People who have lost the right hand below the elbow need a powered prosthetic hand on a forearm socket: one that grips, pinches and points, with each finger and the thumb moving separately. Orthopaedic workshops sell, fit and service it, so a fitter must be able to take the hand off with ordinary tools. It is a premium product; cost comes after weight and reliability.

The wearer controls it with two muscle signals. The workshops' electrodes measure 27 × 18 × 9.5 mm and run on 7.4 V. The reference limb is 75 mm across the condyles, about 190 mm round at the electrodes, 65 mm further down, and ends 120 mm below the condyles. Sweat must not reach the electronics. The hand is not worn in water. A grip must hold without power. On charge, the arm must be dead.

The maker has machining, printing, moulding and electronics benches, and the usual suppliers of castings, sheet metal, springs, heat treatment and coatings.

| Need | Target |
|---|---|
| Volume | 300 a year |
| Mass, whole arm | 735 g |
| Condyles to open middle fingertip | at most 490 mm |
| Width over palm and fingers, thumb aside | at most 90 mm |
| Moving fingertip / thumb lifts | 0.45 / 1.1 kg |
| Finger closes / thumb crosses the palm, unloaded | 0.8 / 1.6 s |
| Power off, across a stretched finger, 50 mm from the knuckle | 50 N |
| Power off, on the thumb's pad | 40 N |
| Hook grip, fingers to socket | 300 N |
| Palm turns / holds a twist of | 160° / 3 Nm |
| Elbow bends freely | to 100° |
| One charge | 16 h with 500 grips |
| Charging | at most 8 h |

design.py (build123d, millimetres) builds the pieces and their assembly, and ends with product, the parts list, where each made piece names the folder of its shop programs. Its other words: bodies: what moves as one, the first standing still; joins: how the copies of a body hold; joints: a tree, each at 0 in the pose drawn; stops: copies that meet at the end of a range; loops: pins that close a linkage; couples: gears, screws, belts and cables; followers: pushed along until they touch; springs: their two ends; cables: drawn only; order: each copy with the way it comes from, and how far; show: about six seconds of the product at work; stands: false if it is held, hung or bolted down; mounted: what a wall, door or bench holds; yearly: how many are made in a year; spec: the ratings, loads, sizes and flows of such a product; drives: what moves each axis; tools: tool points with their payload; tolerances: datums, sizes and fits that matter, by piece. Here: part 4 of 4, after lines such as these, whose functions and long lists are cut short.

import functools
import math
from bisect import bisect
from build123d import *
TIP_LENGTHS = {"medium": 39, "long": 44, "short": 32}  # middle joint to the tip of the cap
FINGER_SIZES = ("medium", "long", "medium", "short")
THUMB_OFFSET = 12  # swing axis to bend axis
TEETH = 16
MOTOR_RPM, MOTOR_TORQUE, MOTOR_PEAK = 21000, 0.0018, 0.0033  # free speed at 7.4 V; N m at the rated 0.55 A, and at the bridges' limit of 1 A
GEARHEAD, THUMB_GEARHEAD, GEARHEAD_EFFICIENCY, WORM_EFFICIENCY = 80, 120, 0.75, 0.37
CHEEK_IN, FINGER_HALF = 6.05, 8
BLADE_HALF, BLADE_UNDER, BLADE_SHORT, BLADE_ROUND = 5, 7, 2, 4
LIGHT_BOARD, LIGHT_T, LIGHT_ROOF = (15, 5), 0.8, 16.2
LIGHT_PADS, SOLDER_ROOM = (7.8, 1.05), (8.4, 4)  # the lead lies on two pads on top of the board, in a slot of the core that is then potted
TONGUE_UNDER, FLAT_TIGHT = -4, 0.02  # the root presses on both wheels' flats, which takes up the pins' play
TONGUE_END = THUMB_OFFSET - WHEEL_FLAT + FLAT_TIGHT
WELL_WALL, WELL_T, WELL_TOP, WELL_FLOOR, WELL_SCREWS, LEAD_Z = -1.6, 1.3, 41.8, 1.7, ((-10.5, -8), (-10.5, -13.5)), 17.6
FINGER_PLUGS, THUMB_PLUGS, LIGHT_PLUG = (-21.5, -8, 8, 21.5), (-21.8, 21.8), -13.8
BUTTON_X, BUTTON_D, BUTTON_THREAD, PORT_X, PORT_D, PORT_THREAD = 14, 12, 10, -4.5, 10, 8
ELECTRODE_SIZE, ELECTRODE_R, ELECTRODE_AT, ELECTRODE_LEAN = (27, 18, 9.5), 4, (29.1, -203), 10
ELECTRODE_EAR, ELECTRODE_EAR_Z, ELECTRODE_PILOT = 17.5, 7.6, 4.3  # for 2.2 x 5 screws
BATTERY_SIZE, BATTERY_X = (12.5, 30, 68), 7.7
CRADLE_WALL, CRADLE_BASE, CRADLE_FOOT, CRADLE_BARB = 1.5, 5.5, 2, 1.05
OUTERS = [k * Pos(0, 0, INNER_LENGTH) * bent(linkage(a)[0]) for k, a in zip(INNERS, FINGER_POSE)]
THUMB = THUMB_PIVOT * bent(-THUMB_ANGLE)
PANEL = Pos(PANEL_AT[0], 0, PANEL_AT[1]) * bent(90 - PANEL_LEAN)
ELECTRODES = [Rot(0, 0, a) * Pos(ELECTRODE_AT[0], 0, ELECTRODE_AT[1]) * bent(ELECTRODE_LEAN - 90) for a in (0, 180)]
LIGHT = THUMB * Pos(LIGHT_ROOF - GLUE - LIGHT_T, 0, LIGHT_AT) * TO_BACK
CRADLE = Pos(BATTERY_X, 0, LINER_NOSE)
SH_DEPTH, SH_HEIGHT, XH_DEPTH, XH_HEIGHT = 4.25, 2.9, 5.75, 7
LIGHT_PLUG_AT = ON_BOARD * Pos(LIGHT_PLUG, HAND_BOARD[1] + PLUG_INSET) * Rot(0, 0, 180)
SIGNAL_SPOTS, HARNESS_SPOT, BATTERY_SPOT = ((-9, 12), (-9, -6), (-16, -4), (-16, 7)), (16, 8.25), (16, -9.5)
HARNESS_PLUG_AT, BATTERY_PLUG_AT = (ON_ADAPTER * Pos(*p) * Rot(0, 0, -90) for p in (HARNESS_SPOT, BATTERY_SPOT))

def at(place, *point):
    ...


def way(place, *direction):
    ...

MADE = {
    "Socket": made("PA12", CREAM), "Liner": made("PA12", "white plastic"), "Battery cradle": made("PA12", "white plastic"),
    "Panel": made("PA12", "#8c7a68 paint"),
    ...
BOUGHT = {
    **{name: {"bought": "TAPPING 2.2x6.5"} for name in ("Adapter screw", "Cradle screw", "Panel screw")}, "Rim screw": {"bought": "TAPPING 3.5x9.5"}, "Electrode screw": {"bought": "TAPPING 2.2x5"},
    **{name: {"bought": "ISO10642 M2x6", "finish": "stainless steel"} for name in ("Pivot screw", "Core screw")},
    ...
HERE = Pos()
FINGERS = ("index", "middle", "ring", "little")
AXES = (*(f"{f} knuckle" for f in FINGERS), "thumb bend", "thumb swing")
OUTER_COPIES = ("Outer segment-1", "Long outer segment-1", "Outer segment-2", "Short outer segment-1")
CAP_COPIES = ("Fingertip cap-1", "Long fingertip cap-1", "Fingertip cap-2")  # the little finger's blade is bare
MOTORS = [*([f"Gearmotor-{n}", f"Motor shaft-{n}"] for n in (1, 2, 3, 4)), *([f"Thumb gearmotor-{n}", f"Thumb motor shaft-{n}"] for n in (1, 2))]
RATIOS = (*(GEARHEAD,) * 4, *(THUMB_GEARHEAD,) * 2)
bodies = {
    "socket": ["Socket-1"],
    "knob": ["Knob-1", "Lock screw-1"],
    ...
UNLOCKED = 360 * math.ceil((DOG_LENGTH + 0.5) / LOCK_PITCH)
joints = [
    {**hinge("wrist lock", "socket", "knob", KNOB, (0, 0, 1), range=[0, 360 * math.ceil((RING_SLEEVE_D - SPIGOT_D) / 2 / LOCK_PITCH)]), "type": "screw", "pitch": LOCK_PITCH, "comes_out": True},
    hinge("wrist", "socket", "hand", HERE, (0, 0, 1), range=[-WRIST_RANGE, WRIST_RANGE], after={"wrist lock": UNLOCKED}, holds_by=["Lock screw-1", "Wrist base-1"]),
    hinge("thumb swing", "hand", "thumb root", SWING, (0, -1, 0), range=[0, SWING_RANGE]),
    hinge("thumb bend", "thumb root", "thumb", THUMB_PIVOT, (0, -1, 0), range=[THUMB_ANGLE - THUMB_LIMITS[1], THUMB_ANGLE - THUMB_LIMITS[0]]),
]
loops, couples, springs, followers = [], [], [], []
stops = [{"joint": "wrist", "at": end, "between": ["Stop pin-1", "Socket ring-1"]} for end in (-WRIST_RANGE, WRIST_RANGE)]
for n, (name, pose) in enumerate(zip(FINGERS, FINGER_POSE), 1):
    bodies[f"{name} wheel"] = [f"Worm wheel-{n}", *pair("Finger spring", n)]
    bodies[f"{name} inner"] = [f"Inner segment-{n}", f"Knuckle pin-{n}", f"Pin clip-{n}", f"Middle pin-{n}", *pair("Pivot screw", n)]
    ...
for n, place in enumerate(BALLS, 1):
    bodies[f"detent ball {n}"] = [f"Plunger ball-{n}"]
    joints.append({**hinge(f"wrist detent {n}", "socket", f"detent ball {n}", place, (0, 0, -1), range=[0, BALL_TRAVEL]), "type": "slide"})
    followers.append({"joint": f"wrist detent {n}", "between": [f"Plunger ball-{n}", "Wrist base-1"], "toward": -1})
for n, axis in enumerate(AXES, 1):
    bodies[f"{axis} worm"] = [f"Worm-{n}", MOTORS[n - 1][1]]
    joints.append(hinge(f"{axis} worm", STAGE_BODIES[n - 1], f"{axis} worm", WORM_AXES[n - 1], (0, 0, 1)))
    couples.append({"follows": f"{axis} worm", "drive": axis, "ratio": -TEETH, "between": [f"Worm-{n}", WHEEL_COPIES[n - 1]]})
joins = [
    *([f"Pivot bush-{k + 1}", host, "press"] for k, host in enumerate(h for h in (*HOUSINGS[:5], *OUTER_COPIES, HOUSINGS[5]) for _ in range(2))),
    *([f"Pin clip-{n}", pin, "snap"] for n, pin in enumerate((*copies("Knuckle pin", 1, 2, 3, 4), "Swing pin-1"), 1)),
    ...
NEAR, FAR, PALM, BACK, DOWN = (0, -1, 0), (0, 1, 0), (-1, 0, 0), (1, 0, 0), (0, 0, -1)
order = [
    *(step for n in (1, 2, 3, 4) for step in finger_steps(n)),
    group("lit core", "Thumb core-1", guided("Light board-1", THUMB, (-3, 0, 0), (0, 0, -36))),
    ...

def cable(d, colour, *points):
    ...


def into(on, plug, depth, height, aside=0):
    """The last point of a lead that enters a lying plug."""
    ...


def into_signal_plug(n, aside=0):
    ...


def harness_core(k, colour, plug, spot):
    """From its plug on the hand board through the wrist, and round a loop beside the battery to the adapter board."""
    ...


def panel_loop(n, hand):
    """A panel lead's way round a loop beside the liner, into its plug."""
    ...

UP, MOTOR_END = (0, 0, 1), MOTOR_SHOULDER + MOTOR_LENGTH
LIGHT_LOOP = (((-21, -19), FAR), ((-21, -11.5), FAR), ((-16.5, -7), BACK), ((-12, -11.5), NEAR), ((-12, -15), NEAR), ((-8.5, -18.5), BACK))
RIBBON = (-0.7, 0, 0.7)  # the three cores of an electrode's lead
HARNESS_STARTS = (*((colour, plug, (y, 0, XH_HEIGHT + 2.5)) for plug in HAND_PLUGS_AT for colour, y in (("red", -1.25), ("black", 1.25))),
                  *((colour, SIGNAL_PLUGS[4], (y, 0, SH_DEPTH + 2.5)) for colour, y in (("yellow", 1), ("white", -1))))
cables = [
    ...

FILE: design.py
    *(cable(0.5, "black", ("thumb", LIGHT, (LIGHT_PADS[0], k * LIGHT_PADS[1], LIGHT_T + 0.3), BACK), *(("thumb", THUMB, (LIGHT_ROOF - 0.6, 0.3 * k, z), DOWN) for z in (15, -3)),
            *(("hand", HERE, (*p, LEAD_Z - 1.25 - 0.27 * k), heading) for p, heading in LIGHT_LOOP), ("hand", HERE, (-1.2, LIGHT_PLUG - 0.3 * k, LEAD_Z - 0.3 - 0.2 * k), (0.9, 0.35, 0.2)),
            into("hand", LIGHT_PLUG_AT, SH_DEPTH, SH_HEIGHT, 0.5 * k)) for k in (1, -1)),
    *(harness_core(k - 2.5, *start) for k, start in enumerate(HARNESS_STARTS)),
    *(cable(1.1, colour, ("socket", CRADLE, (-4, BATTERY_SPOT[1] + 0.6 * y, CRADLE_BASE + BATTERY_SIZE[2]), UP), ("socket", HERE, (-3, BATTERY_SPOT[1] + 0.7 * y, -61), PALM),
            into("socket", BATTERY_PLUG_AT, XH_HEIGHT, XH_DEPTH, -y)) for y, colour in ((-5, "red"), (-2.5, "red"), (0, "white"), (2.5, "black"), (5, "black"))),
    cable(0.8, "black", ("socket", PANEL, (BUTTON_X, BUTTON_THREAD / 2 - 1, -9.6), FAR), ("socket", HERE, (-16, 8.5, -53), DOWN), *panel_loop(0, 1)),
    cable(1.2, "red", ("socket", PANEL, (PORT_X - 3.25, 0, -13), PALM), ("socket", HERE, (-15.5, -2, -80), DOWN), *panel_loop(1, -1)),
    *(cable(0.6, "grey", ("socket", ELECTRODES[1], (-ELECTRODE_SIZE[0] / 2, 4.5 - y, ELECTRODE_EAR_Z + 0.7), PALM), ("socket", HERE, (-31.8, y - 4.5, -170), (0.17, 0, 1)),
            ("socket", HERE, (-28, y - 4.5, -149), (0.25, 0, 1)), ("socket", HERE, (-16.8, SIGNAL_SPOTS[2][1] + y, -117.4), UP), into_signal_plug(2, y)) for y in RIBBON),
    *(cable(0.6, "grey", ("socket", ELECTRODES[0], (-ELECTRODE_SIZE[0] / 2, 4.5 + y, ELECTRODE_EAR_Z + 0.7), PALM), ("socket", HERE, (31.4, 6 + y, -170), (-0.2, 0.2, 1)),
            ("socket", HERE, (24.5 - 0.5 * y, 13.5 + 0.9 * y, -150), (-0.5, 0.4, 0.8)), ("socket", HERE, (9, 22 + y, -136), (-0.9, 0.1, 0.45)),
            ("socket", HERE, (-8 - 0.4 * y, 19 + 0.9 * y, -129), (-0.8, -0.4, 0.45)), ("socket", HERE, (-16.8, SIGNAL_SPOTS[3][1] + y, -117.4), UP), into_signal_plug(3, y)) for y in RIBBON),
]


def geared(torque, ratio):
    return round(torque * ratio * GEARHEAD_EFFICIENCY * TEETH * WORM_EFFICIENCY, 2)


def fingers(*angles):
    return {f"{name} knuckle": angle for name, angle in zip(FINGERS, angles)}


product = {
    "name": "Bionic prosthetic hand on a forearm socket",
    "yearly": 300,
    "pieces": {**{name: {"folder": name.lower().replace(" ", "_"), **facts} for name, facts in MADE.items()}, **BOUGHT},
    "bodies": bodies, "joins": joins, "joints": joints, "loops": loops, "couples": couples, "followers": followers, "springs": springs, "order": order, "cables": cables,
    "stops": stops,
    # The tongue's face is held to the bend axis, so that it always presses on its wheel and never forces the pin
    "tolerances": {"Thumb root": {"datums": [[THUMB_OFFSET + 3, -FINGER_HALF, 0], [THUMB_OFFSET, 1 - FINGER_HALF, 0]], "features": [{"at": [TONGUE_END, 0, 0], "place": FLAT_TIGHT}]}},
    # A finger gets 0.64 N m (1.17 at most) and closes in 0.7 s; both thumb axes get 0.96 N m (1.76)
    "drives": [{"joint": axis, "by": motor, "rated": geared(MOTOR_TORQUE, ratio), "peak": geared(MOTOR_PEAK, ratio), "speed": round(6 * MOTOR_RPM / ratio / TEETH)}
               for axis, motor, ratio in zip(AXES, MOTORS, RATIOS)],
    # Fingertips press with 4.4 N and the thumb with 11 N
    "tools": [*({"on": copy, "at": at(place, 3, 0, TIP_LENGTHS[size] - 8), "payload_kg": 0.45} for copy, place, size in zip((*CAP_COPIES, OUTER_COPIES[3]), OUTERS, FINGER_SIZES)),
              {"on": "Thumb sleeve-1", "at": at(THUMB, 0, 0, 70), "payload_kg": 1.1}],
    "show": [
        {"move": {"thumb swing": 85, "thumb bend": 26}, "seconds": 0.9},
        {"move": fingers(46, 45, 68, 68), "seconds": 0.8},
        {"move": {**fingers(1, 1, 0, 0), "thumb bend": 0}, "seconds": 0.8},
        {"move": {**fingers(1, 68, 68, 68), "thumb swing": 40, "thumb bend": 10}, "seconds": 0.8},
        {"move": {**fingers(57.5, 68, 68, 68), "thumb bend": 42}, "seconds": 0.7},
        {"move": {"wrist lock": UNLOCKED}, "seconds": 0.5},
        {"move": {"wrist": 60}, "seconds": 0.8},
        {"move": {**fingers(1, 1, 0, 0), "thumb swing": 0, "thumb bend": 0, "wrist": 0}, "seconds": 1},
        {"move": {"wrist lock": 0}, "seconds": 0.5},
    ],
    "stands": False, "mounted": ["Liner-1"],
    "spec": {"grams": 735, "volts": 7.4,
             "loads": [{"on": "Long outer segment-1", "newtons": 50, "way": way(OUTERS[1], 1, 0, 0), "at": at(OUTERS[1], BLADE_UNDER, 0, 20)},
                       {"on": "Chassis-1", "newtons": 300, "way": [0, 0, 1]},
                       *({"joint": axis, "newton_metres": torque} for axis, torque in zip(AXES, (3.7, 3.7, 3.7, 3.7, 3, 3)))]},
}
